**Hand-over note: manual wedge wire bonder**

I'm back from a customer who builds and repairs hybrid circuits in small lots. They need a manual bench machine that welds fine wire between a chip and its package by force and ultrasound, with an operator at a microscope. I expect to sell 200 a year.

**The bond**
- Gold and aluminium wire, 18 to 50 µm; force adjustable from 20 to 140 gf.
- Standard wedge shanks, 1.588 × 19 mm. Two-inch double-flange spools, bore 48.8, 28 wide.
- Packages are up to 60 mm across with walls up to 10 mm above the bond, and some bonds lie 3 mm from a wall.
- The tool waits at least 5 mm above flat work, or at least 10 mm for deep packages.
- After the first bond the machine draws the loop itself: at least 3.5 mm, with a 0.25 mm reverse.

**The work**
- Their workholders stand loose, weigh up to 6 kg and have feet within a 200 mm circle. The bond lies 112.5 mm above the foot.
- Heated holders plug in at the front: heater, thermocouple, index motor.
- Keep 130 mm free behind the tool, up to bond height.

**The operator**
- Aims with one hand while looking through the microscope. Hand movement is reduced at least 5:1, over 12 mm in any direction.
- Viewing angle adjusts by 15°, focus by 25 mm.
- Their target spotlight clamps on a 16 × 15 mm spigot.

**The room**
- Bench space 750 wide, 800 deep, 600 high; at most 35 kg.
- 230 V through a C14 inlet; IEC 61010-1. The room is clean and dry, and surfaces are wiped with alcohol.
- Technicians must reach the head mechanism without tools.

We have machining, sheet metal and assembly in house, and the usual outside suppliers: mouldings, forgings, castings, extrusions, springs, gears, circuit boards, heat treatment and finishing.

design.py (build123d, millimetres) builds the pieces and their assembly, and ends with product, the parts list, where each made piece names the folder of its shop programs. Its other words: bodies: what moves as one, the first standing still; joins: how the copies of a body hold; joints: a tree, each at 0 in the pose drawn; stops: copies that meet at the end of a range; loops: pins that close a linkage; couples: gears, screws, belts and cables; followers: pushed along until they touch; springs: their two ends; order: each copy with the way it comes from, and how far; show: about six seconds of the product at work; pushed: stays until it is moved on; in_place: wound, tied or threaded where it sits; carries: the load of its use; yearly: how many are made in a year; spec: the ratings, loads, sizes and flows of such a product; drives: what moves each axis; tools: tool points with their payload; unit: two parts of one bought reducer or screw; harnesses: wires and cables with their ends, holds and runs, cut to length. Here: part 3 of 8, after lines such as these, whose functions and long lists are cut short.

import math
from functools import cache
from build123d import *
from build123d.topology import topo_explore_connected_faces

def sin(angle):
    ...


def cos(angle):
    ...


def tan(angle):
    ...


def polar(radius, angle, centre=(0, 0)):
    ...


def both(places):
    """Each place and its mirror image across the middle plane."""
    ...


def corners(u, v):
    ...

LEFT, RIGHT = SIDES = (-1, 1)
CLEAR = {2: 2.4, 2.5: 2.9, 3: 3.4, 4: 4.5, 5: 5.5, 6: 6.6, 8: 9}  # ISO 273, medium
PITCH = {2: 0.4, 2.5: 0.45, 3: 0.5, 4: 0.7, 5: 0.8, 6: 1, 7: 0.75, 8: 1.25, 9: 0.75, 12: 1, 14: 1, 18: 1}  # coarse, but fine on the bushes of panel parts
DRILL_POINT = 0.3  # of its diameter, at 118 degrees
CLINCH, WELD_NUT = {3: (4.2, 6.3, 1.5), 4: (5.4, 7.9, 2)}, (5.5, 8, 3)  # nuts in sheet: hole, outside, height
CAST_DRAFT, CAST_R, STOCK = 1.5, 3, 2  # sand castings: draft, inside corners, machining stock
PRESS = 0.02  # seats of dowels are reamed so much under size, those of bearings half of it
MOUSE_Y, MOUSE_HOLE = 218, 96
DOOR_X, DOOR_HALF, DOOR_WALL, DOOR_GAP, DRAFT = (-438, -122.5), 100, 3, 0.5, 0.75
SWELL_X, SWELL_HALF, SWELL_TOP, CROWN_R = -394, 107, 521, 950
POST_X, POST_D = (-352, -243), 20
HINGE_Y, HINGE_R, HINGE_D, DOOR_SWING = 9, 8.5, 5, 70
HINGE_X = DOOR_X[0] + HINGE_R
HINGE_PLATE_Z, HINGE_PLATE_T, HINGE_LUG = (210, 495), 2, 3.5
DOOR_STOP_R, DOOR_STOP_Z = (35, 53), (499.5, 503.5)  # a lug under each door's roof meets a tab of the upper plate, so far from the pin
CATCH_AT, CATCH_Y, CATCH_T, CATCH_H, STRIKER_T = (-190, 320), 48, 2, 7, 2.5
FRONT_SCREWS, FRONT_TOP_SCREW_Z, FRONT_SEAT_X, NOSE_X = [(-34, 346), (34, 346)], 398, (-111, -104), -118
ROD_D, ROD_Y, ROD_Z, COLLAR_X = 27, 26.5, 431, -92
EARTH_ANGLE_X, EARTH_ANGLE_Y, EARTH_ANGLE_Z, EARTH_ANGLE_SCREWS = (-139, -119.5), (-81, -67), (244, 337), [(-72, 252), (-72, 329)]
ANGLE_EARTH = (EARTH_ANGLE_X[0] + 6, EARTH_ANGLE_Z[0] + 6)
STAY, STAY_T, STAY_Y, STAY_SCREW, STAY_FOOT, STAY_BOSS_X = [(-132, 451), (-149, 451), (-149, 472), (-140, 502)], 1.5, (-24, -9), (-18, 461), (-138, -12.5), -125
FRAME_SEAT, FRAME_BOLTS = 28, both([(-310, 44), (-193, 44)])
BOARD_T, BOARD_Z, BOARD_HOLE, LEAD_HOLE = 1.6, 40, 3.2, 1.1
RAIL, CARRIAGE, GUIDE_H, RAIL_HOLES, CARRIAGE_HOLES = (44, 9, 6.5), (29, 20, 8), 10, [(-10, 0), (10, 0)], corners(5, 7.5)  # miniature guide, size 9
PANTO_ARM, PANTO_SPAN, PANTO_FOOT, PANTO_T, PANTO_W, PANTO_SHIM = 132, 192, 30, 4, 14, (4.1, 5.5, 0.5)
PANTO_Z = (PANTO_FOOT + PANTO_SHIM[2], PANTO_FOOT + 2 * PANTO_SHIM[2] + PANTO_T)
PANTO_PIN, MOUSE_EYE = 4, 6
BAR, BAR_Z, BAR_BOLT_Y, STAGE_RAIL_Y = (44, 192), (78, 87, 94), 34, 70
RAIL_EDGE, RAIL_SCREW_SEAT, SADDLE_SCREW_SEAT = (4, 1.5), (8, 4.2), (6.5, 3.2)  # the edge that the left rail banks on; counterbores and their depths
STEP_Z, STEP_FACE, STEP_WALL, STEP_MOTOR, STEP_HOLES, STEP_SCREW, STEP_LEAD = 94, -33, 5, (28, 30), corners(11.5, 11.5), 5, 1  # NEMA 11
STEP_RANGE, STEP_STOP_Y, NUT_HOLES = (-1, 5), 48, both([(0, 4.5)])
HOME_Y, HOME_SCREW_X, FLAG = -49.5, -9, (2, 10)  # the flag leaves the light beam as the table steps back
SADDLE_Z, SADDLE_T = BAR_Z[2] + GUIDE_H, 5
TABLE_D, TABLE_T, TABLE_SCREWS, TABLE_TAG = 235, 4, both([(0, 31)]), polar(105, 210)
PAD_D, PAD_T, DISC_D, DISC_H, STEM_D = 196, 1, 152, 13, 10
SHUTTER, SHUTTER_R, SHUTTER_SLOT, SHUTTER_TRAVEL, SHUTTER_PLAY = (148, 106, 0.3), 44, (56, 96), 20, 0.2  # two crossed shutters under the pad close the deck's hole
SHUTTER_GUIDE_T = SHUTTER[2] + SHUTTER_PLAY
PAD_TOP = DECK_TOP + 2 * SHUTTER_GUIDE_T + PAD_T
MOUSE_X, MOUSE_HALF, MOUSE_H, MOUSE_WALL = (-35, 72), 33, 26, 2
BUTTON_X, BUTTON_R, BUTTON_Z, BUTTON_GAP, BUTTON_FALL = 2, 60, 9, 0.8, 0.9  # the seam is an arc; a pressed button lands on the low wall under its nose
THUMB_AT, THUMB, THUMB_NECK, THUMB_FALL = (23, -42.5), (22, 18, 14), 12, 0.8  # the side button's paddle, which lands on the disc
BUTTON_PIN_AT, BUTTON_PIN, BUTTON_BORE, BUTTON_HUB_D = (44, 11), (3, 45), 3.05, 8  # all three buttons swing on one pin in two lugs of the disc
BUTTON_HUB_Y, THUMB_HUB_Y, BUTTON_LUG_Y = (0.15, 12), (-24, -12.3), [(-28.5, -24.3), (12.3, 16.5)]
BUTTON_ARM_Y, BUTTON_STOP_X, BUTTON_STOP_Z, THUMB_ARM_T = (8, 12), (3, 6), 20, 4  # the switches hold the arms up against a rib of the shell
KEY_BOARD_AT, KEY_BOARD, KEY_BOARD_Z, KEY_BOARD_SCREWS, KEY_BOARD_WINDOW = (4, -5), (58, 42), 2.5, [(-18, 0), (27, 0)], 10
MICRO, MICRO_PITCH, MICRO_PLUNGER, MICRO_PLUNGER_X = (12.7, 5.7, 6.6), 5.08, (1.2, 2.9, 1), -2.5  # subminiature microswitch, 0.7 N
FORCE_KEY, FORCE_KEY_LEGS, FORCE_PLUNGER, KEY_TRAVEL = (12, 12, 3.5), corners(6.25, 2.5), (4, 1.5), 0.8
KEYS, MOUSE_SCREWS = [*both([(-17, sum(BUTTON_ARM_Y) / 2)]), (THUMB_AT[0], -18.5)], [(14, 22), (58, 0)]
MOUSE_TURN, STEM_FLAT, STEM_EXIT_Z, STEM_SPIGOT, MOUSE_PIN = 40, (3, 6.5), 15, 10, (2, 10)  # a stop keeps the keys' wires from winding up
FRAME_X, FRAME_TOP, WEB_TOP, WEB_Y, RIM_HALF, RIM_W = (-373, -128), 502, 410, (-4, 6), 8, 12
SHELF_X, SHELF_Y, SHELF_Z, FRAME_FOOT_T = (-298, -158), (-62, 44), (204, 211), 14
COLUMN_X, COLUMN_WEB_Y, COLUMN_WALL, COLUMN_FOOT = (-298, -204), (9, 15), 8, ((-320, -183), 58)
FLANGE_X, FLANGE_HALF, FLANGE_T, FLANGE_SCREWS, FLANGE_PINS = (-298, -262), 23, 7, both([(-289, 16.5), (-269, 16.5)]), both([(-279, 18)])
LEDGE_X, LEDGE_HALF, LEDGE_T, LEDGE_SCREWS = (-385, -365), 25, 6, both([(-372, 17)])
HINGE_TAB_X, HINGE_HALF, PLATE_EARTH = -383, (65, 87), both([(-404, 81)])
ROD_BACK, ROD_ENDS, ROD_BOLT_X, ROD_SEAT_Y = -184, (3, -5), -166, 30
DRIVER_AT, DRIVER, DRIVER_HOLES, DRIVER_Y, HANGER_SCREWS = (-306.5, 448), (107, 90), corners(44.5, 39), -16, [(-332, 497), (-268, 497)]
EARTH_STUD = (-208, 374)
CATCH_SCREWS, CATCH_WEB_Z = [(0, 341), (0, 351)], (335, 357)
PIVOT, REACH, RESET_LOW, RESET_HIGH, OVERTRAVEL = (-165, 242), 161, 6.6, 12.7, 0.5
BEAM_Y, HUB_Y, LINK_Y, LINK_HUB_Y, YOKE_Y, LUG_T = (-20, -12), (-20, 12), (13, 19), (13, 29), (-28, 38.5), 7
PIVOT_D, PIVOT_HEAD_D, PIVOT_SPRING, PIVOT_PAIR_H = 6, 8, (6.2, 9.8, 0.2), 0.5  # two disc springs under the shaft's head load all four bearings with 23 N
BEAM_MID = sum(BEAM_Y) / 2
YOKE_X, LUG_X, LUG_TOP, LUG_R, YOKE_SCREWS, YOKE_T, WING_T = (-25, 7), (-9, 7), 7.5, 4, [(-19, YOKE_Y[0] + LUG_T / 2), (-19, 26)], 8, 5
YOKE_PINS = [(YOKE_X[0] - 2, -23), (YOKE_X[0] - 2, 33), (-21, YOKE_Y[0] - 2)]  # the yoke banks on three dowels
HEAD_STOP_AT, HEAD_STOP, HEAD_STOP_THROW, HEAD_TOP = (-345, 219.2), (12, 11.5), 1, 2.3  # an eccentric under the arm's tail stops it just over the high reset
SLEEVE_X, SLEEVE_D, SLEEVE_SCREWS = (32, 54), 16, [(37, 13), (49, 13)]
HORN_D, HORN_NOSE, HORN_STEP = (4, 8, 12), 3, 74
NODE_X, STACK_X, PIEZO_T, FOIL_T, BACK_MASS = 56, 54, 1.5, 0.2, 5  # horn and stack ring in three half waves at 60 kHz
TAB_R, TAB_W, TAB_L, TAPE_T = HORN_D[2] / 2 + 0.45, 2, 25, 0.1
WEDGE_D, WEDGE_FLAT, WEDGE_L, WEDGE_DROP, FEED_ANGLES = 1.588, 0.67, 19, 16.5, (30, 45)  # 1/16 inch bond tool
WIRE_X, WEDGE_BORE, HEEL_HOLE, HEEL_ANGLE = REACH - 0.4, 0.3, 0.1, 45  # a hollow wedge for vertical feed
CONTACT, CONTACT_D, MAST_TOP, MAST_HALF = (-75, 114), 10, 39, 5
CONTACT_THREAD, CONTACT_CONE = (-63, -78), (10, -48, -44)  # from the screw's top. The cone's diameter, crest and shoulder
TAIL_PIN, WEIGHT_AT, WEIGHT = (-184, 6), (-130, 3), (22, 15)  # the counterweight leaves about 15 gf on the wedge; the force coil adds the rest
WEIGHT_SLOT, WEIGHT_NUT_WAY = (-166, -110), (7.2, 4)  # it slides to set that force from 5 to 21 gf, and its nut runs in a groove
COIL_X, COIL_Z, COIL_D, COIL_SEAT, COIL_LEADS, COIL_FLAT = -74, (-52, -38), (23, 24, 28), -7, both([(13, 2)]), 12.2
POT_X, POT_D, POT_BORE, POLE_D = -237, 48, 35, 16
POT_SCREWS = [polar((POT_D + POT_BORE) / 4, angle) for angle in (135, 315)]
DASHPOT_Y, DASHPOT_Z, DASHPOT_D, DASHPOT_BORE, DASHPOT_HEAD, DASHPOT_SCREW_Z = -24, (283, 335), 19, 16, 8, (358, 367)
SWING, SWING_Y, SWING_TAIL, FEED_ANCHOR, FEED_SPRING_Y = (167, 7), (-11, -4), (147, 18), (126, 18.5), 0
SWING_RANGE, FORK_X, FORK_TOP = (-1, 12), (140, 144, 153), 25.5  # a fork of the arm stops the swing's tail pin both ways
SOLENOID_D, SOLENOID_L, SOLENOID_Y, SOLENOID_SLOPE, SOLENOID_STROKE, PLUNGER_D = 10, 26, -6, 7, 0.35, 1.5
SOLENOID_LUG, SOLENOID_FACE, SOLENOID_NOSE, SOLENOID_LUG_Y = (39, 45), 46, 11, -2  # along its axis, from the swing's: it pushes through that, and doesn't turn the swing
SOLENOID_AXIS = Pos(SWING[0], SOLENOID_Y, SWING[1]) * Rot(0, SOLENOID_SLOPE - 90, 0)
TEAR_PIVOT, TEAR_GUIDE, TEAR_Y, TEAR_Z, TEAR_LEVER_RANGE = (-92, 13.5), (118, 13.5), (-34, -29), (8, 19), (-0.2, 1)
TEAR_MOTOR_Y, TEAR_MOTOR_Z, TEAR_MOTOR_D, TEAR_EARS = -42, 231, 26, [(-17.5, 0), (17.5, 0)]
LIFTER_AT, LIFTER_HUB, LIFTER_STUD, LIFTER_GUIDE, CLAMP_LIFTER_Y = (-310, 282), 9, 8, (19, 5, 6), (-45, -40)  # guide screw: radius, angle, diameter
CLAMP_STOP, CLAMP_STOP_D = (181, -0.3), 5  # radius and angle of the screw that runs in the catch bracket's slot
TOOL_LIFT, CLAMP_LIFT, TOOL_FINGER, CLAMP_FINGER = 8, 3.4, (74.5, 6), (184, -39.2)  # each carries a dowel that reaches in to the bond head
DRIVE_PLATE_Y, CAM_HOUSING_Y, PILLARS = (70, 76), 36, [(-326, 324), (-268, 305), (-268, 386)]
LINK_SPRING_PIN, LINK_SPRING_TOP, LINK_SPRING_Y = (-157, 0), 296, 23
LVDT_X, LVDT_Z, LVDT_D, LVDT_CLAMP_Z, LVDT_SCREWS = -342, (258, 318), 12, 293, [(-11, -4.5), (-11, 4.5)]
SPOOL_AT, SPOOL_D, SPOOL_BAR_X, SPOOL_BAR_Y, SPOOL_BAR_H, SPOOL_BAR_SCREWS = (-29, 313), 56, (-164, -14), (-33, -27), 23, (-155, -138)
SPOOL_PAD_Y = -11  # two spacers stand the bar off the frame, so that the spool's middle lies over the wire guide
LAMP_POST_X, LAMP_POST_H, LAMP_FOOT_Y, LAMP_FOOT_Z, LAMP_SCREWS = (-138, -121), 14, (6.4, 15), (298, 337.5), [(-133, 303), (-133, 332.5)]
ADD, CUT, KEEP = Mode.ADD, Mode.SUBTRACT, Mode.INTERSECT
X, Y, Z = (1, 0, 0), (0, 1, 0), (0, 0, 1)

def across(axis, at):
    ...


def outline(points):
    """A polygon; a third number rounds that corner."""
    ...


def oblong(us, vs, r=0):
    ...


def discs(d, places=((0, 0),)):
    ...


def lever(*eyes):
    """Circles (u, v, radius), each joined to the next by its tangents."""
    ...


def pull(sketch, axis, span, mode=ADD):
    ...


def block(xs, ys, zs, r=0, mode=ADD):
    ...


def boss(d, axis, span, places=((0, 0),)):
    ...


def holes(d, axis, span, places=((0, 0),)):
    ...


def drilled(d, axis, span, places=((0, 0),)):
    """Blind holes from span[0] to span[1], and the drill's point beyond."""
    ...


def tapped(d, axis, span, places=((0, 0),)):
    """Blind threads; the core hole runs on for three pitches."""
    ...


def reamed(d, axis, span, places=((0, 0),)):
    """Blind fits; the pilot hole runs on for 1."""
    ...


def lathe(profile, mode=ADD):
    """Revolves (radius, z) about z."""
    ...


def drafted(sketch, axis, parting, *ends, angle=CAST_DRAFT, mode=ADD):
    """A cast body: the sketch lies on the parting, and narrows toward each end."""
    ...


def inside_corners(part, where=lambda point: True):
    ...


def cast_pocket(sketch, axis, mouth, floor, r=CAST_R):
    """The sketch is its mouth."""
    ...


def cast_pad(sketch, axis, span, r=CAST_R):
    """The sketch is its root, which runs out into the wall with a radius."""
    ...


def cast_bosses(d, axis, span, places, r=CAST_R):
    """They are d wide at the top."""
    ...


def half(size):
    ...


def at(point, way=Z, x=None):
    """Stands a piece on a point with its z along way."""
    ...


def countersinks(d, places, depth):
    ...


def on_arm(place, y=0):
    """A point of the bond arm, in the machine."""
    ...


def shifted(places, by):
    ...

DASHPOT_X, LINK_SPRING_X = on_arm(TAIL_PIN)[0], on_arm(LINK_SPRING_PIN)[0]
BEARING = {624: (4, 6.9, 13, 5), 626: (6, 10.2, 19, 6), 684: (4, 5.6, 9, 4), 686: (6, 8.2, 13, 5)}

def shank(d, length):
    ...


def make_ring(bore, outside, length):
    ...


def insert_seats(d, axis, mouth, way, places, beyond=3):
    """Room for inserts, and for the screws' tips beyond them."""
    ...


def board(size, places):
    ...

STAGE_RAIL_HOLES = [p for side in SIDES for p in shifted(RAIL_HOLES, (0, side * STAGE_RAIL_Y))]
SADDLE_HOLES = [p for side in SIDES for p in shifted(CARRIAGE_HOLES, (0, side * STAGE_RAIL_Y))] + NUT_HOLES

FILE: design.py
def make_stage_bar():
    """The left rail banks on a milled edge. The right one floats on its screws, and is tightened last, as the saddle has lined it up."""
    wing, top = (z - BAR_Z[0] for z in BAR_Z[1:])
    edge, (seat, deep) = RAIL[1] / 2 - STAGE_RAIL_Y, RAIL_SCREW_SEAT
    with BuildPart() as part:
        block(half(BAR[0]), half(BAR[1]), (wing, top), 3)
        block(half(BAR[0]), half(90), (0, wing))
        block(half(BAR[0]), (edge, edge + RAIL_EDGE[0]), (top, top + RAIL_EDGE[1]))
        block(half(BAR[0]), half(20), (7, top), mode=CUT)
        holes(CLEAR[5], "z", (0, top), both([(0, BAR_BOLT_Y)]))
        holes(10, "z", (10, top), both([(0, BAR_BOLT_Y)]))
        holes(CLEAR[4], "z", (wing, top), STAGE_RAIL_HOLES)
        holes(seat, "z", (wing, wing + deep), STAGE_RAIL_HOLES)
        holes(4 - PRESS, "z", (wing, top), [(0, STEP_STOP_Y)])
        holes(3, "z", (wing, top), [(HOME_SCREW_X, HOME_Y)])
    return part.part


def make_step_motor():
    side, length = STEP_MOTOR
    with BuildPart() as part:
        block(half(side), half(side), (-length, 0))
        chamfer(part.edges().filter_by(Axis.Z), 1)
        boss(22, "z", (0, 2))
        holes(STEP_SCREW + 0.1, "z", (-20, 2))
        holes(2.5, "z", (-4, 0), STEP_HOLES)
    return part.part


def make_home_sensor():
    with BuildPart() as part:
        block(half(6), half(12), (0, 8.5))
        block(half(6), half(3.4), (2.5, 8.5), mode=CUT)
        block((HOME_SCREW_X - 5, 0), half(12), (0, 2))
        holes(3.2, "z", (0, 2), [(HOME_SCREW_X, 0)])
    return part.part


def make_step_nut():
    top = SADDLE_Z - STEP_Z
    with BuildPart() as part:
        block(half(12), half(16), (-7, top))
        holes(STEP_SCREW + 0.1, "x", half(12))
        holes(3, "z", (top - 5, top), NUT_HOLES)
    return part.part


def make_saddle():
    """Carriages and lead nut find their places in its clearance holes before their screws are tightened."""
    with BuildPart() as part:
        block(half(30), half(168), (0, SADDLE_T), 3)
        holes(CLEAR[3], "z", (0, SADDLE_T), SADDLE_HOLES)
        holes(SADDLE_SCREW_SEAT[0], "z", (SADDLE_T - SADDLE_SCREW_SEAT[1], SADDLE_T), SADDLE_HOLES)
        holes(5, "z", (0, SADDLE_T), TABLE_SCREWS)
        holes(FLAG[0], "z", (0, SADDLE_T), [(FLAG[0] / 2, HOME_Y)])
        block((-STEP_RANGE[1] - 2, -STEP_RANGE[0] + 2), (STEP_STOP_Y - 3, STEP_STOP_Y + 3), (0, SADDLE_T), 2, CUT)
    return part.part


def table_disc(stock=0):
    with BuildPart() as part:
        boss(TABLE_D, "z", (-stock, TABLE_T + stock))
        chamfer(part.edges().filter_by(GeomType.CIRCLE), 0.5 + stock)
    return part.part


def make_table():
    with BuildPart() as part:
        add(table_disc())
        countersinks(5, [at((*p, TABLE_T)) for p in TABLE_SCREWS], TABLE_T)
        holes(5, "z", (0, TABLE_T), [(-26, 35), (26, 35)])
        holes(4, "z", (0, TABLE_T), corners(3.7, 83))
    return part.part


def make_earth_tag():
    with BuildPart() as part:
        pull(lever((0, 0, 3.5), (9, 0, 2.4)), "z", (0, 1.5))
        block((9.5, 11), half(4), (0, 6))
    return part.part


# Mouse
def make_mouse_pad():
    return make_ring(MOUSE_HOLE, PAD_D, PAD_T)


@cache
def make_shutter():
    """The stem pushes it near the end of its stroke, so that the slot never comes out from under the mouse's disc."""
    with BuildPart() as part:
        block(half(SHUTTER[0]), half(SHUTTER[1]), (0, SHUTTER[2]), SHUTTER_R)
        block(*map(half, SHUTTER_SLOT), (0, SHUTTER[2]), STEM_D / 2 - 1, CUT)
    return part.part


@cache
def make_shutter_guide():
    with BuildPart() as part:
        boss(PAD_D, "z", (0, SHUTTER_GUIDE_T))
        block(half(SHUTTER[0] + 2 * SHUTTER_TRAVEL), half(SHUTTER[1] + 2 * SHUTTER_PLAY), (0, SHUTTER_GUIDE_T), SHUTTER_R, CUT)
    return part.part


STEM_Z = (PANTO_Z[1] + PANTO_T + 0.5, PAD_TOP + DISC_H - 2)
KEY_Z = KEY_BOARD_Z + BOARD_T


def make_mouse_stem():
    """The disc is cast round its knurled head. Its spigot only drops into the mouse arm's eye, so the mouse lifts off before the deck does."""
    length, spigot = STEM_Z[1] - STEM_Z[0], MOUSE_EYE - 0.06
    with BuildPart() as part:
        boss(STEM_D - 0.1, "z", (0, length))
        chamfer(part.edges().filter_by(GeomType.CIRCLE), 0.4)
        lathe([*shank(spigot, STEM_SPIGOT), (spigot / 2, 0), (0, 0)])
        drilled(5, "z", (length, 12))  # the buttons' wires leave it at the side, over the mouse arm
        holes(4.5, "y", (-6, 0), [(0, STEM_EXIT_Z)])
        block((STEM_FLAT[0], STEM_D), half(STEM_D), (0, STEM_FLAT[1]), mode=CUT)
    return part.part

def mouse_body(inset):
    (nose, tail), wide, high = MOUSE_X, MOUSE_HALF - inset, MOUSE_H - inset
    with BuildPart() as body:
        pull(outline([(nose + inset, 3 - wide, 14 - inset), (tail - inset, -wide - 1, 32 - inset), (tail - inset, wide + 1, 32 - inset), (nose + inset, wide - 3, 14 - inset)]), "z", (-inset, 40))
        with BuildSketch(Plane.XZ):
            with BuildLine():
                ThreePointArc((nose - 5, high - 11), (24, high), (tail + 5, high - 12))
                Polyline((tail + 5, high - 12), (tail + 5, -5), (nose - 5, -5), (nose - 5, high - 11))
            make_face()
        extrude(amount=50, both=True, mode=KEEP)
        fillet(body.faces().sort_by(Axis.Z)[-1].edges(), 11 - inset)
    return body.part


@cache
def mouse_skin():
    with BuildPart() as part:
        add(mouse_body(0))
        add(mouse_body(MOUSE_WALL), mode=CUT)
    return part.part


def mouse_nose(grow):
    """The plan of what lies ahead of the buttons' seam."""
    return discs(2 * (BUTTON_R + grow), [(BUTTON_X - BUTTON_R, 0)])


@cache
def mouse_disc_casting():
    """On it stand the low wall under the buttons, the lugs of their pin and the bosses of the board."""
    rim, stem, head, (x, z), r = DISC_D / 2, (STEM_D - 0.1) / 2, STEM_Z[1] - PAD_TOP, BUTTON_PIN_AT, BUTTON_HUB_D / 2
    with BuildPart() as top:
        add(mouse_skin())
        pull(mouse_nose(BUTTON_GAP / 4), "z", (0, BUTTON_Z - BUTTON_FALL), KEEP)
        for ys in BUTTON_LUG_Y:
            pull(outline([(x - r - 1, 0), (x + r + 1, 0), (x + r, z + r, r - 0.5), (x - r, z + r, r - 0.5)]), "y", ys)
        boss(8, "z", (-7, KEY_BOARD_Z), KEY_BOARD_SCREWS)
    with BuildPart() as part:
        lathe([(stem, 1), (11, 1), (11, DISC_H - 3), (rim - 22, DISC_H - 3), (rim - 20, 0), (rim, 0), (rim, DISC_H, 7), (0, DISC_H), (0, head), (stem - 0.4, head), (stem, head - 0.4)])
        add(Pos(0, 0, DISC_H) * top.part)
        holes(5, "z", (0, DISC_H))  # the buttons' wires
        holes(CLEAR[3], "z", (0, DISC_H), MOUSE_SCREWS)
        holes(7, "z", (0, DISC_H - 3), MOUSE_SCREWS)
        insert_seats(3, "z", DISC_H + KEY_BOARD_Z, -1, KEY_BOARD_SCREWS)
    return part.part


def make_mouse_disc():
    with BuildPart() as part:
        add(mouse_disc_casting())
        holes(BUTTON_PIN[0] - PRESS, "y", half(2 * MOUSE_HALF), shifted([BUTTON_PIN_AT], (0, DISC_H)))
    return part.part


THUMB_ARM_Z = [KEY_Z + FORCE_KEY[2] + FORCE_PLUNGER[1] + t for t in (0, THUMB_ARM_T)]


def make_mouse_shell():
    """It closes over the buttons' arms. A rib under its edge stops the two in front, and the top of a notch the side button."""
    with BuildPart() as inside:
        boss(8, "z", (0, MOUSE_H), MOUSE_SCREWS)
        block(BUTTON_STOP_X, half(2 * BUTTON_ARM_Y[1] + 4), (BUTTON_STOP_Z, MOUSE_H))
        add(mouse_body(MOUSE_WALL / 2), mode=KEEP)
    with BuildPart() as part:
        add([mouse_skin(), inside.part])
        pull(mouse_nose(BUTTON_GAP / 2), "z", (0, MOUSE_H), CUT)
        block([THUMB_AT[0] + x for x in half(THUMB_NECK + BUTTON_GAP)], (THUMB_AT[1], THUMB_HUB_Y[0]), (0, THUMB_ARM_Z[1]), mode=CUT)
        insert_seats(3, "z", 0, 1, MOUSE_SCREWS)
    return part.part


@cache
def button_casting():
    """The right one. Its arm runs from the pin, under the shell, to a foot on the microswitch."""
    x, foot, r = KEYS[1][0] + MICRO_PLUNGER_X, KEY_Z + MICRO[2] + MICRO_PLUNGER[2], 3
    with BuildPart() as rib:
        pull(outline([(x - r, foot), (x + r, foot), (0, BUTTON_STOP_Z - 2 * r), (BUTTON_X, BUTTON_STOP_Z - 2 * r), (BUTTON_X, MOUSE_H), (x - r, MOUSE_H)]), "y", BUTTON_ARM_Y)
        add(mouse_body(MOUSE_WALL / 2), mode=KEEP)
    with BuildPart() as part:
        add([mouse_skin(), rib.part])
        pull(mouse_nose(-BUTTON_GAP / 2), "z", (BUTTON_Z, MOUSE_H), KEEP)
        block(half(2 * BUTTON_R), (BUTTON_GAP / 2, MOUSE_HALF), (0, MOUSE_H), mode=KEEP)
        pull(lever(*[(u, BUTTON_STOP_Z - r, r) for u in (0, BUTTON_STOP_X[1])], (*BUTTON_PIN_AT, BUTTON_HUB_D / 2)), "y", BUTTON_ARM_Y)
        boss(BUTTON_HUB_D, "y", BUTTON_HUB_Y, [BUTTON_PIN_AT])
    return part.part


@cache
def make_right_button():
    with BuildPart() as part:
        add(button_casting())
        holes(BUTTON_BORE, "y", BUTTON_HUB_Y, [BUTTON_PIN_AT])
    return part.part


def make_left_button():
    with BuildPart() as part:
        mirror(make_right_button(), about=Plane.XZ)
    return part.part


@cache
def side_button_casting():
    """A hollow paddle. Its arm passes through the shell's wall, lies on the force key and turns back to the pin."""
    (x, y), (long, wide, high) = THUMB_AT, THUMB
    with BuildPart() as part:
        pull(Pos(x, y) * oblong(half(long), half(wide), 3), "z", (THUMB_FALL, high))
        fillet(part.faces().sort_by(Axis.Z)[-1].edges(), 2)
        (back, front), (outer, inner) = (x + u for u in half(THUMB_NECK)), THUMB_HUB_Y
        pull(outline([(back, y), (front, y), (front, outer, 2), (BUTTON_PIN_AT[0], outer), (BUTTON_PIN_AT[0], inner), (back, inner, 3)]), "z", THUMB_ARM_Z)
        boss(BUTTON_HUB_D, "y", THUMB_HUB_Y, [BUTTON_PIN_AT])
        pull(Pos(x, y) * oblong(half(long - 5), half(wide - 5), 1), "z", (0, high - 3), CUT)
    return part.part


def make_side_button():
    with BuildPart() as part:
        add(side_button_casting())
        holes(BUTTON_BORE, "y", THUMB_HUB_Y, [BUTTON_PIN_AT])
    return part.part


def on_key_board(places):
    return shifted(places, [-u for u in KEY_BOARD_AT])


MICRO_LEGS = [(k * MICRO_PITCH, 0) for k in (-1, 0, 1)]


def make_mouse_board():
    with BuildPart() as part:
        add(board(KEY_BOARD, on_key_board(KEY_BOARD_SCREWS)))
        holes(KEY_BOARD_WINDOW, "z", (0, BOARD_T), on_key_board([(0, 0)]))  # over the stem's bore
        holes(LEAD_HOLE, "z", (0, BOARD_T), on_key_board([leg for key in KEYS[:2] for leg in shifted(MICRO_LEGS, key)]))
        holes(LEAD_HOLE + 0.2, "z", (0, BOARD_T), on_key_board(shifted(FORCE_KEY_LEGS, KEYS[2])))
    return part.part


@cache
def make_key_switch():
    long, wide, high = MICRO
    with BuildPart() as part:
        block(half(long), half(wide), (0, high))
        pull(Pos(MICRO_PLUNGER_X, 0) * oblong(*[half(side + 0.1) for side in MICRO_PLUNGER[:2]]), "z", (high - 2 - KEY_TRAVEL, high), CUT)
        for leg in MICRO_LEGS:
            pull(Pos(leg) * oblong(half(0.9), half(0.4)), "z", (-BOARD_T - 1.4, 0))
    return part.part


@cache
def make_key_plunger():
    long, wide, proud = MICRO_PLUNGER
    with BuildPart() as part:
        pull(Pos(MICRO_PLUNGER_X, 0) * oblong(half(long), half(wide)), "z", (MICRO[2] - 2, MICRO[2] + proud))
    return part.part


def make_force_key():
    long, wide, high = FORCE_KEY
    with BuildPart() as part:
        block(half(long), half(wide), (0, high))
        holes(FORCE_PLUNGER[0] + 0.1, "z", (high - 2 - KEY_TRAVEL, high))
        for x, y in FORCE_KEY_LEGS:
            block(half(2 * abs(x)), (y - 0.5, y + 0.5), (0.2, 0.5))
            pull(Pos(x, y) * oblong(half(0.3), half(1)), "z", (-BOARD_T - 1.4, 0.5))
    return part.part


def make_force_key_plunger():
    with BuildPart() as part:
        boss(FORCE_PLUNGER[0], "z", (FORCE_KEY[2] - 2, FORCE_KEY[2] + FORCE_PLUNGER[1]))
    return part.part


# Head frame and what hangs on it
LIFTER_GUIDE_AT = polar(*LIFTER_GUIDE[:2], LIFTER_AT)
CLAMP_STOPS = [polar(CLAMP_STOP[0], CLAMP_STOP[1] + lift, LIFTER_AT) for lift in (0, CLAMP_LIFT)]
DASHPOT_SCREWS, SENSOR_SCREWS, SPRING_POST = [(DASHPOT_X, z) for z in DASHPOT_SCREW_Z], shifted(LVDT_SCREWS, (LVDT_X, LVDT_CLAMP_Z)), (LINK_SPRING_X, LINK_SPRING_TOP)
PAD_LAND, ROD_BLOCK_HALF = CAST_R + 0.5, 16
ROD_BLOCK, SPOOL_PAD = ((ROD_BACK - 1, FRAME_X[1] - PAD_LAND), (WEB_TOP - 2, ROD_Z + 20)), ((SPOOL_BAR_X[0], FRAME_X[1] - PAD_LAND), (SPOOL_AT[1] - 11, SPOOL_AT[1] + 11))
NOSES = (CATCH_WEB_Z, (FRONT_TOP_SCREW_Z - 8, FRONT_TOP_SCREW_Z + 8))
WEB_HOLES = [(-345, 240), (-350, 384), (-175, 384), (-182, 312)]  # for the milling fixture
HEAD_STOP_SCREW, LAMP_SEAT = polar(HEAD_STOP_THROW, 0, HEAD_STOP_AT), ((-145, -110), (LAMP_FOOT_Z[0] - 1, LAMP_FOOT_Z[1] + 1))
WEB_PADS = {  # machined seats on each side of the web: round ones, and one oblong
    LEFT: ([(18, [LIFTER_AT]), (10, [LIFTER_GUIDE_AT]), (12, [EARTH_STUD])], ((DASHPOT_X - 7, DASHPOT_X + 9), (DASHPOT_Z[1], DASHPOT_Z[1] + 39))),
    RIGHT: ([(14, PILLARS)], ((LVDT_X - 14.5, LVDT_X + 10), (LVDT_CLAMP_Z - 9, LVDT_CLAMP_Z + 9))),
}


@cache
def column_casting():
    """An I section between foot and shelf, parted through its web."""
    parting, (back, front), (under, shelf), foot = sum(COLUMN_WEB_Y) / 2, COLUMN_X, SHELF_Z, FRAME_SEAT + FRAME_FOOT_T
    (heel, toe), wide = COLUMN_FOOT
    low, high, soffit = FRAME_SEAT - STOCK - 1.5, shelf + STOCK + 1.5, under - STOCK - 1
    side = [(heel, low, 4), (toe, low, 4), (toe, foot, 4), (front, foot, 5), (front, soffit, 10), (SHELF_X[1] + 1, soffit, 3), (SHELF_X[1] + 1, high, 3), (back - 1, high, 3), (back - 1, foot, 5), (heel, foot, 4)]
    with BuildPart() as part:
        drafted(outline(side), "y", parting, SHELF_Y[0], wide)
        pull(outline([(SHELF_Y[1], 230), (SHELF_Y[1], foot + 14, 20), (wide + 1, foot), (wide + 1, 230)]), "x", (heel, -150), CUT)
        for mouth, floor in zip((SHELF_Y[0], wide), COLUMN_WEB_Y):
            inset = COLUMN_WALL - abs(mouth - floor) * tan(CAST_DRAFT)
            cast_pocket(oblong((back - 1 + inset, front - inset), (foot - COLUMN_WALL + inset - 3, soffit + COLUMN_WALL - inset), 7), "y", mouth, floor)
    return part.part


@cache
def make_column():
    (under, shelf), pot = SHELF_Z, (POT_X, BEAM_MID)
    through = (under - 4, shelf)
    with BuildPart() as part:
        add(column_casting())
        block((-330, -150), half(140), (FRAME_SEAT, shelf), mode=KEEP)
        holes(8, "z", (FRAME_SEAT, FRAME_SEAT + FRAME_FOOT_T + 1), FRAME_BOLTS)
        tapped(5, "z", (shelf, shelf - 13), FLANGE_SCREWS)
        reamed(4 - PRESS, "z", (shelf, shelf - 10), FLANGE_PINS)
        holes(4, "z", through, shifted(YOKE_SCREWS, (PIVOT[0], 0)))
        holes(4 - PRESS, "z", (under - 7, shelf), shifted(YOKE_PINS, (PIVOT[0], 0)))
        holes(POT_BORE, "z", through, [pot])
        holes(POT_D + 0.1, "z", (under - 4, under), [pot])  # centres the pole piece
        holes(CLEAR[3], "z", through, shifted(POT_SCREWS, pot))
    return part.part


@cache
def frame_casting():
    """A rimmed web with a window, parted through its middle."""
    (back, front), top, sole, (heel, toe) = FRAME_X, FRAME_TOP + STOCK, SHELF_Z[1] - STOCK, FLANGE_X
    ledges, rim_y = [(z - LEDGE_T - 0.7, z + STOCK + 0.5) for z in HINGE_PLATE_Z], half(2 * RIM_HALF)
    (block_x, (block_under, block_top)), (spool_x, spool_z), under = ROD_BLOCK, SPOOL_PAD, ledges[0][0]
    noses = [point for low, high in NOSES for point in ((front, low, CAST_R), (NOSE_X + STOCK, low, 2), (NOSE_X + STOCK, high, 2), (front, high, CAST_R))]
    rim = [(back, under), (heel - 10, under, 3), (heel - 6, sole, 3), (toe, sole), (toe, 272, 5), (-197, 284, 20), (front, 284, 3), *noses, (front, top, 3), (back, top, 3)]
    step = (block_x[0] - PAD_LAND, block_top + STOCK + PAD_LAND)
    window = [(back + RIM_W, WEB_TOP), (step[0], WEB_TOP), step, (-153, step[1]), (-153, FRAME_TOP - 11), (back + RIM_W, FRAME_TOP - 11)]
    web = [(front - 10, WEB_TOP - RIM_W, 5), (back + RIM_W, WEB_TOP - RIM_W, 5), (back + RIM_W, 224, 5), (toe - 11, 224, 5), (toe - 11, 280, 8), (-198, 293, 25)]
    land = (spool_x[0] - PAD_LAND, spool_z[1] + PAD_LAND)
    web_front = {LEFT: [(land[0], 293, 5), (*land, 5), (front - 10, land[1], 5)], RIGHT: [(front - 10, 293, 5)]}
    with BuildPart() as part:
        drafted(outline(rim), "y", 0, *rim_y)
        for (low, high), corner in zip(ledges, ((), (2,))):
            drafted(outline([(LEDGE_X[0], low, 2), (LEDGE_X[1], low, *corner), (LEDGE_X[1], high, 2), (LEDGE_X[0], high, 2)]), "y", 0, *half(2 * LEDGE_HALF))
        flange_top = SHELF_Z[1] + FLANGE_T + STOCK
        drafted(outline([(heel, sole), (toe, sole), (toe, flange_top), (heel, flange_top, 2)]), "y", 0, *half(2 * FLANGE_HALF))
        fillet(inside_corners(part.part), CAST_R)
        cast_pad(oblong(*SPOOL_PAD, 3), "y", (-RIM_HALF, SPOOL_PAD_Y - STOCK))
        for side, face, seat in zip(SIDES, rim_y, WEB_Y):
            (rounds, pad), raised = WEB_PADS[side], (seat - side, seat + side * STOCK)
            drafted(outline([(*corner, 4) for corner in window]), "y", face, 0, mode=CUT)
            cast_pocket(outline(web + web_front[side]), "y", face, seat - side, 2)
            cast_pad(oblong(block_x, (block_under, block_top + STOCK), 3), "y", (face, side * ROD_BLOCK_HALF))
            cast_pad(oblong(*pad, 3), "y", raised, 2)
            for d, places in rounds:
                cast_bosses(d, "y", raised, places, 2)
        cast_pocket(oblong((-285, -224), (318, 375), 5), "y", WEB_Y[0], -0.3, 2.5)
    return part.part


# Seats across the frame that are cut with the side of a mill: from x to x, at z
FRAME_SEATS = [((xs[0] - PAD_LAND, xs[1] + PAD_LAND), z) for xs, z in (*[(LEDGE_X, z) for z in HINGE_PLATE_Z], (FLANGE_X, SHELF_Z[1] + FLANGE_T), (ROD_BLOCK[0], ROD_BLOCK[1][1]))]


@cache
def make_frame():
    front, shelf, wide = FRAME_X[1], SHELF_Z[1], half(60)
    with BuildPart() as part:
        add(frame_casting())
        block((-400, NOSE_X), wide, (190, FRAME_TOP), mode=KEEP)
        block((FLANGE_X[0] - 3, -250), wide, (190, shelf), mode=CUT)
        for side, seat in zip(SIDES, WEB_Y):
            rounds, pad = WEB_PADS[side]
            pull(offset(oblong(*pad, 3), 1, mode=Mode.PRIVATE), "y", (seat, side * 30), CUT)
            for d, places in rounds:
                holes(d + 2, "y", (seat, side * 30), places)
            for xs, z in FRAME_SEATS:
                block(xs, sorted((side * RIM_HALF, side * 30)), (z, z + 6), mode=CUT)
        pull(oblong(*SPOOL_PAD), "y", (-30, SPOOL_PAD_Y), CUT)
        holes(30, "y", wide, [on_arm(CONTACT)[::2]])
        holes(ROD_D, "x", (ROD_BACK - 5, front + 5), [(side * ROD_Y, ROD_Z) for side in SIDES])
        for d, places in ((8, [(ROD_BOLT_X, ROD_Z)]), (6, [LIFTER_AT]), (5, [LIFTER_GUIDE_AT, *PILLARS, *[(x, SPOOL_AT[1]) for x in SPOOL_BAR_SCREWS]]),
                          (4, [EARTH_STUD, HEAD_STOP_SCREW, *DASHPOT_SCREWS]), (3, [SPRING_POST, *SENSOR_SCREWS]), (CLEAR[5], WEB_HOLES)):
            holes(d, "y", wide, places)
        pull(oblong(*LAMP_SEAT), "y", (LAMP_FOOT_Y[0], 30), CUT)
        tapped(5, "y", (LAMP_FOOT_Y[0], -2.5), LAMP_SCREWS)
        tapped(3, "y", (-RIM_HALF, 0), HANGER_SCREWS)
        tapped(4, "x", (NOSE_X, NOSE_X - 10), CATCH_SCREWS)
        tapped(6, "x", (NOSE_X, NOSE_X - 12), [(0, FRONT_TOP_SCREW_Z)])
        for z in HINGE_PLATE_Z:
            holes(4, "z", (z - LEDGE_T - 1, z), LEDGE_SCREWS)
        holes(5, "z", (FRAME_TOP - 12, FRAME_TOP), [(x, 0) for x in POST_X])
        tapped(3, "z", (STAY[0][1], STAY[0][1] - 6), [STAY_FOOT])
        holes(CLEAR[5], "z", (shelf, shelf + FLANGE_T), FLANGE_SCREWS)
        holes(4 + PRESS, "z", (shelf, shelf + FLANGE_T), FLANGE_PINS)
    return part.part


@cache
def make_top_post():
    with BuildPart() as part:
        lathe([(0, 0), (POST_D / 2, 0), (POST_D / 2, SWELL_TOP - FRAME_TOP, 1), (0, SWELL_TOP - FRAME_TOP)])
        tapped(5, "z", (0, 10))
    return part.part


def hinge_plate(pin, tab):
    """Carries both doors' pins on two lobes, and straddles the frame's back post. A tab is bent up or down at each side."""
    t, lobe, (narrow, wide) = HINGE_PLATE_T, HINGE_R - DOOR_WALL - 0.5, HINGE_HALF
    root, (inner, outer) = HINGE_TAB_X - 2 * t, (t, 0) if tab > 0 else (0, t)
    side = [(HINGE_X + 12, HINGE_Y - 1, 2), (HINGE_X, HINGE_Y - 1), (HINGE_X - lobe + 1, HINGE_Y), (HINGE_X - lobe + 2, wide, 3), (root, wide), (root, narrow + 2), (root - 3, narrow + 2), (root - 3, narrow), (FRAME_X[0] + 10, narrow, 2)]
    with BuildPart() as part:
        pull(outline(side + [(x, -y, *r) for x, y, *r in side[::-1]]), "z", (0, t))
        boss(2 * lobe, "z", (0, t), both([(HINGE_X, HINGE_Y)]))
        for ys in ((narrow + 2, wide), (-wide, -narrow - 2)):
            pull(outline([(root - 1, outer), (HINGE_TAB_X, outer, 2 * t), (HINGE_TAB_X, tab), (HINGE_TAB_X - t, tab), (HINGE_TAB_X - t, inner, t), (root - 1, inner)]), "y", ys)
            holes(CLEAR[4], "x", (root, HINGE_TAB_X), [(sum(ys) / 2, tab - math.copysign(7, tab))])
        block((LEDGE_X[0] - 2, FRAME_X[0] + 20), half(2 * RIM_HALF + 3), (0, t), 1, CUT)
        holes(pin, "z", (0, t), both([(HINGE_X, HINGE_Y)]))
        holes(CLEAR[4], "z", (0, t), LEDGE_SCREWS)
    return part.part


def make_lower_hinge_plate():
    with BuildPart() as part:
        add(hinge_plate(4 - PRESS, 26))
        block((-416, -404), (-27, 63), (0, HINGE_PLATE_T), 3, CUT)  # cable slot
    return part.part


def make_upper_hinge_plate():
    """A slanted tab beside each door's pin stops the door, and meets its lug flat."""
    t, top, root = HINGE_PLATE_T, DOOR_STOP_Z[1] - HINGE_PLATE_Z[1], 2 * HINGE_PLATE_T
    near, far = DOOR_STOP_R[0] - 4, DOOR_STOP_R[1] + 1
    tab = outline([(root + 1, 0), (-t, 0, 2 * t), (-t, top), (0, top), (0, t, t), (root + 1, t)])
    with BuildPart() as part:
        add(hinge_plate(WELD_NUT[0], -28))
        for side in SIDES:
            pin = Pos(HINGE_X, side * HINGE_Y) * Rot(0, 0, side * (DOOR_SWING - 90))
            pull(pin * oblong((-30, root), sorted((side * (near - t), side * (far + t)))), "z", (0, t), CUT)
            extrude(pin * (across("y", side * (near + far) / 2) * tab), amount=(far - near) / 2, both=True)
        holes(CLINCH[3][0], "z", (0, t), PLATE_EARTH)
    return part.part


def make_cover_stay():
    t, (toe, heel, knee, tip) = STAY_T, STAY
    lean = math.degrees(math.atan2(tip[0] - knee[0], tip[1] - knee[1]))
    inside = [polar(t, -lean, tip), (knee[0] + t, knee[1] - t * tan(lean / 2), t), (heel[0] + t, heel[1] + t, t), (toe[0], toe[1] + t)]
    with BuildPart() as part:
        pull(outline([toe, (*heel, 2 * t), (*knee, 2 * t), tip, *inside]), "y", STAY_Y)
        holes(CLEAR[3], "z", (toe[1], toe[1] + t), [STAY_FOOT])
        holes(CLEAR[3], "x", (heel[0], heel[0] + t), [STAY_SCREW])
    return part.part


def make_catch_bracket():
    """A slot in the tongue of its left wing stops the clamp lifter; its right wing is cut away round the lamp post."""
    t, (x, z), (low, high) = CATCH_T, CATCH_AT, CATCH_WEB_Z
    ((stop_x, stop_z), (top_x, top_z)), wing = CLAMP_STOPS, (-CATCH_Y, t - CATCH_Y)
    side = [(x - 20, CATCH_Y), (NOSE_X + t, CATCH_Y, 2 * t)], [(NOSE_X, CATCH_Y - t, t), (x - 20, CATCH_Y - t)]
    mirrored = lambda points: [(u, -v, *r) for u, v, *r in points[::-1]]
    with BuildPart() as part:
        pull(outline(side[0] + mirrored(side[0]) + mirrored(side[1]) + side[1]), "z", (z - 20, high))
        pull(outline([(-110, high), (-172, high, 4), (-172, z + 14, 4), (x - 14, z + 14, 13), (x - 14, z - 14, 13), (-176, z - 14), (-170, z - 9), (NOSE_X - 3, z - 9, 3), (NOSE_X - 3, low), (-110, low)]), "y", half(120), KEEP)
        pull(outline([(stop_x - 8, z), (stop_x - 8, stop_z - 8, 4), (NOSE_X - 3, stop_z - 8, 4), (NOSE_X - 3, z)]), "y", wing)
        pull(lever(*[(*place, CLAMP_STOP_D / 2 + 1) for place in ((stop_x, stop_z + 1), (top_x, top_z - 1))]), "y", wing, CUT)
        holes(CLINCH[4][0], "y", half(120), [CATCH_AT])
        pull(oblong((LAMP_POST_X[0] - 2, NOSE_X - 1), (z - 20, low)), "y", (0, 60), CUT)
        holes(10, "y", (0, 60), LAMP_SCREWS[1:])
        holes(CLEAR[4], "x", (NOSE_X, NOSE_X + t), CATCH_SCREWS)
        holes(CLINCH[4][0], "x", (NOSE_X, NOSE_X + t), FRONT_SCREWS)
    return part.part


@cache
def make_catch_magnet():
    with BuildPart() as part:
        lathe([(2.25, 0), (14.5, 0), (14.5, CATCH_H), (12.5, CATCH_H), (12.5, CATCH_H - 1), (11.5, CATCH_H - 1), (11.5, CATCH_H), (4.5, CATCH_H), (4.5, 2.5), (2.25, 2.5)])
    return part.part


@cache
def make_striker():
    with BuildPart() as part:
        boss(15, "z", (0, STRIKER_T))
        countersinks(4, [at((0, 0, STRIKER_T))], STRIKER_T)
    return part.part


def make_earth_angle():
    t, (back, face), (outer, inner) = 1.5, EARTH_ANGLE_X, EARTH_ANGLE_Y
    with BuildPart() as part:
        pull(outline([(back, outer), (face, outer, 2 * t), (face, inner), (face - t, inner), (face - t, outer + t, t), (back, outer + t)]), "z", EARTH_ANGLE_Z)
        holes(CLEAR[3], "x", (face - t, face), EARTH_ANGLE_SCREWS)
        holes(CLEAR[3], "y", (outer, outer + t), [ANGLE_EARTH])
    return part.part


def make_board_hanger():
    with BuildPart() as part:
        block(half(DRIVER[0] - 4), (-DRIVER[1] / 2 + 1, FRAME_TOP - DRIVER_AT[1]), (0, 1.5), 3)
        holes(4.2, "z", (0, 1.5), DRIVER_HOLES)
        holes(CLEAR[3], "z", (0, 1.5), [(x - DRIVER_AT[0], z - DRIVER_AT[1]) for x, z in HANGER_SCREWS])
    return part.part


# Bond head
YOKE_FOOT, YOKE_WING = SHELF_Z[1] - PIVOT[1], TEAR_MOTOR_Z - PIVOT[1]


def make_yoke():
    """Two lugs for the pivot shaft, and a wing for the tear motor."""
    foot, wing, motor = (YOKE_FOOT, YOKE_FOOT + YOKE_T), (YOKE_WING - WING_T, YOKE_WING), (0, TEAR_MOTOR_Y)
    lugs = (YOKE_Y[0], YOKE_Y[0] + LUG_T), (YOKE_Y[1] - LUG_T, YOKE_Y[1])
    with BuildPart() as part:
        block(YOKE_X, YOKE_Y, foot)
        block(YOKE_X, lugs[0], (foot[1], wing[0]))
        pull(outline([(YOKE_X[0], lugs[0][1]), (YOKE_X[0], TEAR_MOTOR_Y - 16, 5), (22, TEAR_MOTOR_Y - 16, 5), (22, lugs[0][1], 5)]), "z", wing)
        for ys in lugs:
            pull(outline([(LUG_X[0], foot[0]), (LUG_X[1], foot[0]), (LUG_X[1], LUG_TOP, LUG_R), (LUG_X[0], LUG_TOP, LUG_R)]), "y", ys)
        for d, ys in zip((PIVOT_D, PIVOT_HEAD_D), lugs):
            holes(d, "y", ys)
            holes(3, "z", (0, LUG_TOP), [(0, sum(ys) / 2)])
        holes(CLEAR[4], "z", (foot[0], wing[1]), YOKE_SCREWS)
        holes(TEAR_MOTOR_D + 0.5, "z", wing, [motor])
        holes(3, "z", wing, shifted(TEAR_EARS, motor))
    return part.part


PIVOT_JOURNAL, PIVOT_SLIP = LINK_HUB_Y[1] + 1 + PIVOT_PAIR_H - YOKE_Y[0], 0.005


def make_pivot_shaft(stock=0):
    """It is pushed in against its disc springs, and locked in both lugs. stock: what is ground off its radius."""
    journal, head, length = (PIVOT_D - PIVOT_SLIP) / 2, (PIVOT_HEAD_D - PIVOT_SLIP) / 2, YOKE_Y[1] - YOKE_Y[0]
    with BuildPart() as part:
        lathe([(0, 0), (journal - 0.5, 0), (journal + stock, 0.5 + stock), (journal + stock, PIVOT_JOURNAL), (head + stock, PIVOT_JOURNAL), (head + stock, length - 0.5 - stock), (head - 0.5, length), (0, length)])
    return part.part


def make_pivot_shim():
    return make_ring(6.1, 8, 1)


def hub_spacer(hub):
    """It lies between the outer rings, so that the preload passes through the balls."""
    return make_ring(11, BEARING[686][2] - 0.1, hub[1] - hub[0] - 2 * BEARING[686][3])


def make_arm_spacer():
    return hub_spacer(HUB_Y)


def make_link_spacer():
    return hub_spacer(LINK_HUB_Y)


def make_head_stop():
    with BuildPart() as part:
        add(make_ring(0, *HEAD_STOP))
        holes(CLEAR[4], "z", (0, HEAD_STOP[1]), [(HEAD_STOP_THROW, 0)])
    return part.part


WAX_STOCK, WAX_R = 0.8, 1  # investment castings: machining stock, inside corners
HUB_D, TEAR_BOSS_D, TEAR_SEAT_Y, PIVOT_SEAT = 20, 10, TEAR_Y[1] + 0.05, BEARING[686][2] - PRESS / 2
TAIL_ARM, TAIL_ANGLE = math.dist(SWING, SWING_TAIL), math.degrees(math.atan2(SWING_TAIL[1] - SWING[1], SWING_TAIL[0] - SWING[0]))
FORK_Z = [polar(TAIL_ARM, TAIL_ANGLE - angle, SWING)[1] + side for side, angle in zip(SIDES, SWING_RANGE)]


def solenoid_lug(grow):
    front, back = SOLENOID_LUG
    return Pos(SWING) * Rot(0, 0, -SOLENOID_SLOPE) * oblong((-back - grow, grow - front), (-5.5 - grow, 9.5 + grow), WAX_R + grow)

@cache
def bond_arm_casting():
    """A beam with a mast for the contact screw, a hub, the block that clamps the transducer, and lugs for the solenoid and the fork."""
    mast, top, seat, (back, face) = CONTACT[0], MAST_TOP + WAX_STOCK, COIL_SEAT - WAX_STOCK, BEAM_Y
    land, (low, high) = WAX_R + 0.2, (-11, 12)
    with BuildPart() as part:
        pull(lever((TAIL_PIN[0], 4, 6), (-90, 2, 7), (0, 0, 9.5), (52, 6, 10), (135, 10, 6.5), (*SWING, 7)), "y", BEAM_Y)
        pull(outline([(mast - 22, 5), (mast + MAST_HALF + 5, 5), (mast + MAST_HALF, 14, 8), (mast + MAST_HALF, top), (mast - MAST_HALF, top), (mast - MAST_HALF - 2, 30, 20)]), "y", BEAM_Y)
        pull(outline([(COIL_X - 12, 0), (COIL_X - 4, seat), (COIL_X + 4, seat), (COIL_X + 12, 0)]), "y", BEAM_Y)
        pull(oblong((SLEEVE_X[0] - land, SLEEVE_X[1] + land), (low, 0)), "y", BEAM_Y)
        boss(HUB_D + 2 * land, "y", BEAM_Y)
        boss(TEAR_BOSS_D + 2 * land, "y", BEAM_Y, [TEAR_PIVOT])
        pull(oblong((TEAR_GUIDE[0] - 8, FEED_ANCHOR[0] + 6), (10, FEED_ANCHOR[1] + 5), 3), "y", BEAM_Y)
        pull(oblong(FORK_X[::2], (10, FORK_TOP), 1.5), "y", BEAM_Y)
        fillet(inside_corners(part.part), 2 * WAX_R)
        pull(lever((72, 7, 4), (104, 8.5, 3)), "y", BEAM_Y, CUT)
        pull(solenoid_lug(0), "y", (face, SOLENOID_LUG_Y))
        boss(HUB_D, "y", (face, HUB_Y[1] + WAX_STOCK))
        boss(TEAR_BOSS_D, "y", (TEAR_SEAT_Y - WAX_STOCK, back), [TEAR_PIVOT, TEAR_GUIDE])
        pull(outline([(face, low), (9, low, 2), (9, -7, WAX_R), (17, -7), (17, 7), (9, 7, WAX_R), (9, high, 2), (face, high)]), "x", SLEEVE_X)
        fillet(inside_corners(part.part), WAX_R)
    return part.part


@cache
def make_bond_arm():
    with BuildPart() as part:
        add(bond_arm_casting())
        block(half(500), (TEAR_SEAT_Y, 20), (-20, MAST_TOP), mode=KEEP)
        block((COIL_X - 6, COIL_X + 6), BEAM_Y, (-10, COIL_SEAT), mode=CUT)
        holes(22, "y", (HUB_Y[1], 20))
        holes(SLEEVE_D, "x", SLEEVE_X)
        block(SLEEVE_X, (0, 20), half(1), mode=CUT)
        holes(CLEAR[3], "z", (0, 8), SLEEVE_SCREWS)
        holes(3, "z", (-8, 0), SLEEVE_SCREWS)
        holes(PIVOT_SEAT, "y", HUB_Y)
        for d, place in ((BEARING[684][2] - PRESS / 2, SWING), (3 - PRESS, TAIL_PIN), (3, TEAR_PIVOT), (3, TEAR_GUIDE)):
            holes(d, "y", (TEAR_Y[1], BEAM_Y[1]), [place])
        pull(lever(*[(x, WEIGHT_AT[1], CLEAR[4] / 2) for x in WEIGHT_SLOT]), "y", BEAM_Y, CUT)
        pull(lever(*[(x + side, WEIGHT_AT[1], WEIGHT_NUT_WAY[0] / 2) for side, x in zip(SIDES, WEIGHT_SLOT)]), "y", (BEAM_Y[1] - WEIGHT_NUT_WAY[1], BEAM_Y[1]), CUT)
        pull(oblong((FORK_X[1], FORK_X[2] + 6), FORK_Z, 2), "y", BEAM_Y, CUT)
        drilled(2, "y", (SOLENOID_LUG_Y, SOLENOID_LUG_Y - 8), [FEED_ANCHOR])
        extrude(SOLENOID_AXIS * Pos(0, 0, SOLENOID_LUG[0]) * discs(4), amount=SOLENOID_LUG[1] - SOLENOID_LUG[0], mode=CUT)
        tapped(4, "z", (MAST_TOP, MAST_TOP - 11), [(CONTACT[0], BEAM_MID)])
        tapped(4, "z", (COIL_SEAT, COIL_SEAT + 8), [(COIL_X, BEAM_MID)])
    return part.part


HORN_FLANGE, FEED_HOLE = (SLEEVE_D - 2, 2), (1.5, 1)  # the wider half of a feed hole leads the wire in
SLEEVE_END = NODE_X + HORN_FLANGE[1] / 2
TOOL_TAP_END, TOOL_DRILL_END = 0.2, -0.5  # of the set screw's hole, from the tool's axis; no more than the drill's point enters the wall that the wedge bears on


def horn_blank():
    """Along z from the tool's axis. The thin flange lies at the vibration node."""
    tip, neck, butt = (d / 2 for d in HORN_D)
    node, step, stack, rim = SLEEVE_END - REACH, HORN_STEP - REACH, STACK_X - REACH, HORN_FLANGE[0] / 2
    with BuildPart() as part:
        lathe([(0, HORN_NOSE), (tip, HORN_NOSE), (neck, step + 2), (butt, step), (butt, node), (rim, node), (rim, node - HORN_FLANGE[1]), (butt, node - HORN_FLANGE[1]), (butt, stack), (0, stack)])
        tapped(4, "z", (stack, stack + 9))
        holes(2, "z", (TOOL_TAP_END, HORN_NOSE))
        drilled(2 - PITCH[2], "z", (HORN_NOSE, TOOL_DRILL_END))
    return part.part


def feed_hole(angle):
    """On the horn's axis, with z up along the hole. The same horn serves the heads with slanted feed."""
    return at((0, 0, -WEDGE_DROP / tan(angle)), (sin(angle), 0, -cos(angle)), Y)


def make_horn():
    """x is up."""
    lead_in = lathe([(0, -DRILL_POINT * FEED_HOLE[0]), (FEED_HOLE[0] / 2, 0), (FEED_HOLE[0] / 2, 9), (0, 9)])
    with BuildPart() as part:
        add(horn_blank())
        holes(1.6, "x", half(6))
        with Locations(*map(feed_hole, FEED_ANGLES)):
            Hole(FEED_HOLE[1] / 2, 8)
            add(lead_in, mode=CUT)
    return part.part


def make_horn_sleeve():
    """Welded on the horn's flange, it shields the piezo stack and is what the arm clamps."""
    return make_ring(HORN_FLANGE[0], SLEEVE_D, SLEEVE_END - SLEEVE_X[0])


def make_piezo_disc():
    return make_ring(5, HORN_D[2], PIEZO_T)


def make_electrode():
    """Its solder tab runs back between the stack and the sleeve."""
    t, root, length = FOIL_T, TAB_R, TAB_L
    with BuildPart() as part:
        add(make_ring(5, HORN_D[2], t))
        pull(outline([(4, 0), (root + t, 0, 3 * t), (root + t, length), (root, length), (root, t, 2 * t), (4, t)]), "y", half(TAB_W))
    return part.part


def make_tab_tape():
    """Keeps a driven electrode's tab off the grounded sleeve and back mass."""
    with BuildPart() as part:
        for grow, mode in ((TAPE_T, ADD), (0, CUT)):
            block((TAB_R - grow, TAB_R + FOIL_T + grow), half(TAB_W + 2 * grow), (1, TAB_L - 3), mode=mode)
    return part.part


def make_back_mass():
    return make_ring(4.2, HORN_D[2], BACK_MASS)


def make_wedge():
    """The tool screw bears on its flat. The wire comes down its shank, leaves it behind the taper, and passes under the foot by a slanted hole in the heel."""
    with BuildPart() as part:
        lathe([(0, 0), (0.25, 0), (WEDGE_D / 2, 3.5), (WEDGE_D / 2, WEDGE_L), (0, WEDGE_L)])
        block((WEDGE_FLAT, 1), half(2), (0, WEDGE_L), mode=CUT)
        holes(WEDGE_BORE, "z", (0.8, WEDGE_L), [(WIRE_X - REACH, 0)])
        with Locations(at((HEEL_HOLE, 0, 0), (-cos(HEEL_ANGLE), 0, sin(HEEL_ANGLE)), Y)):
            Hole(HEEL_HOLE / 2, 1)
    return part.part


def make_contact_screw():
    """The contact pin bears on its top. The tool lifter's finger rides up its cone, and so raises the head by 1.6 degrees."""
    (root, tip), (d, crest, shoulder) = CONTACT_THREAD, CONTACT_CONE
    with BuildPart() as part:
        lathe([*shank(4, -tip), (2, root), (d / 2, crest), (d / 2, shoulder - 2), (2.5, shoulder), (2.5, -0.3), (2.2, 0), (0, 0)])
        holes(2, "y", half(6), [(0, shoulder + 5)])
    return part.part


def make_counterweight():
    return make_ring(CLEAR[4], *WEIGHT)
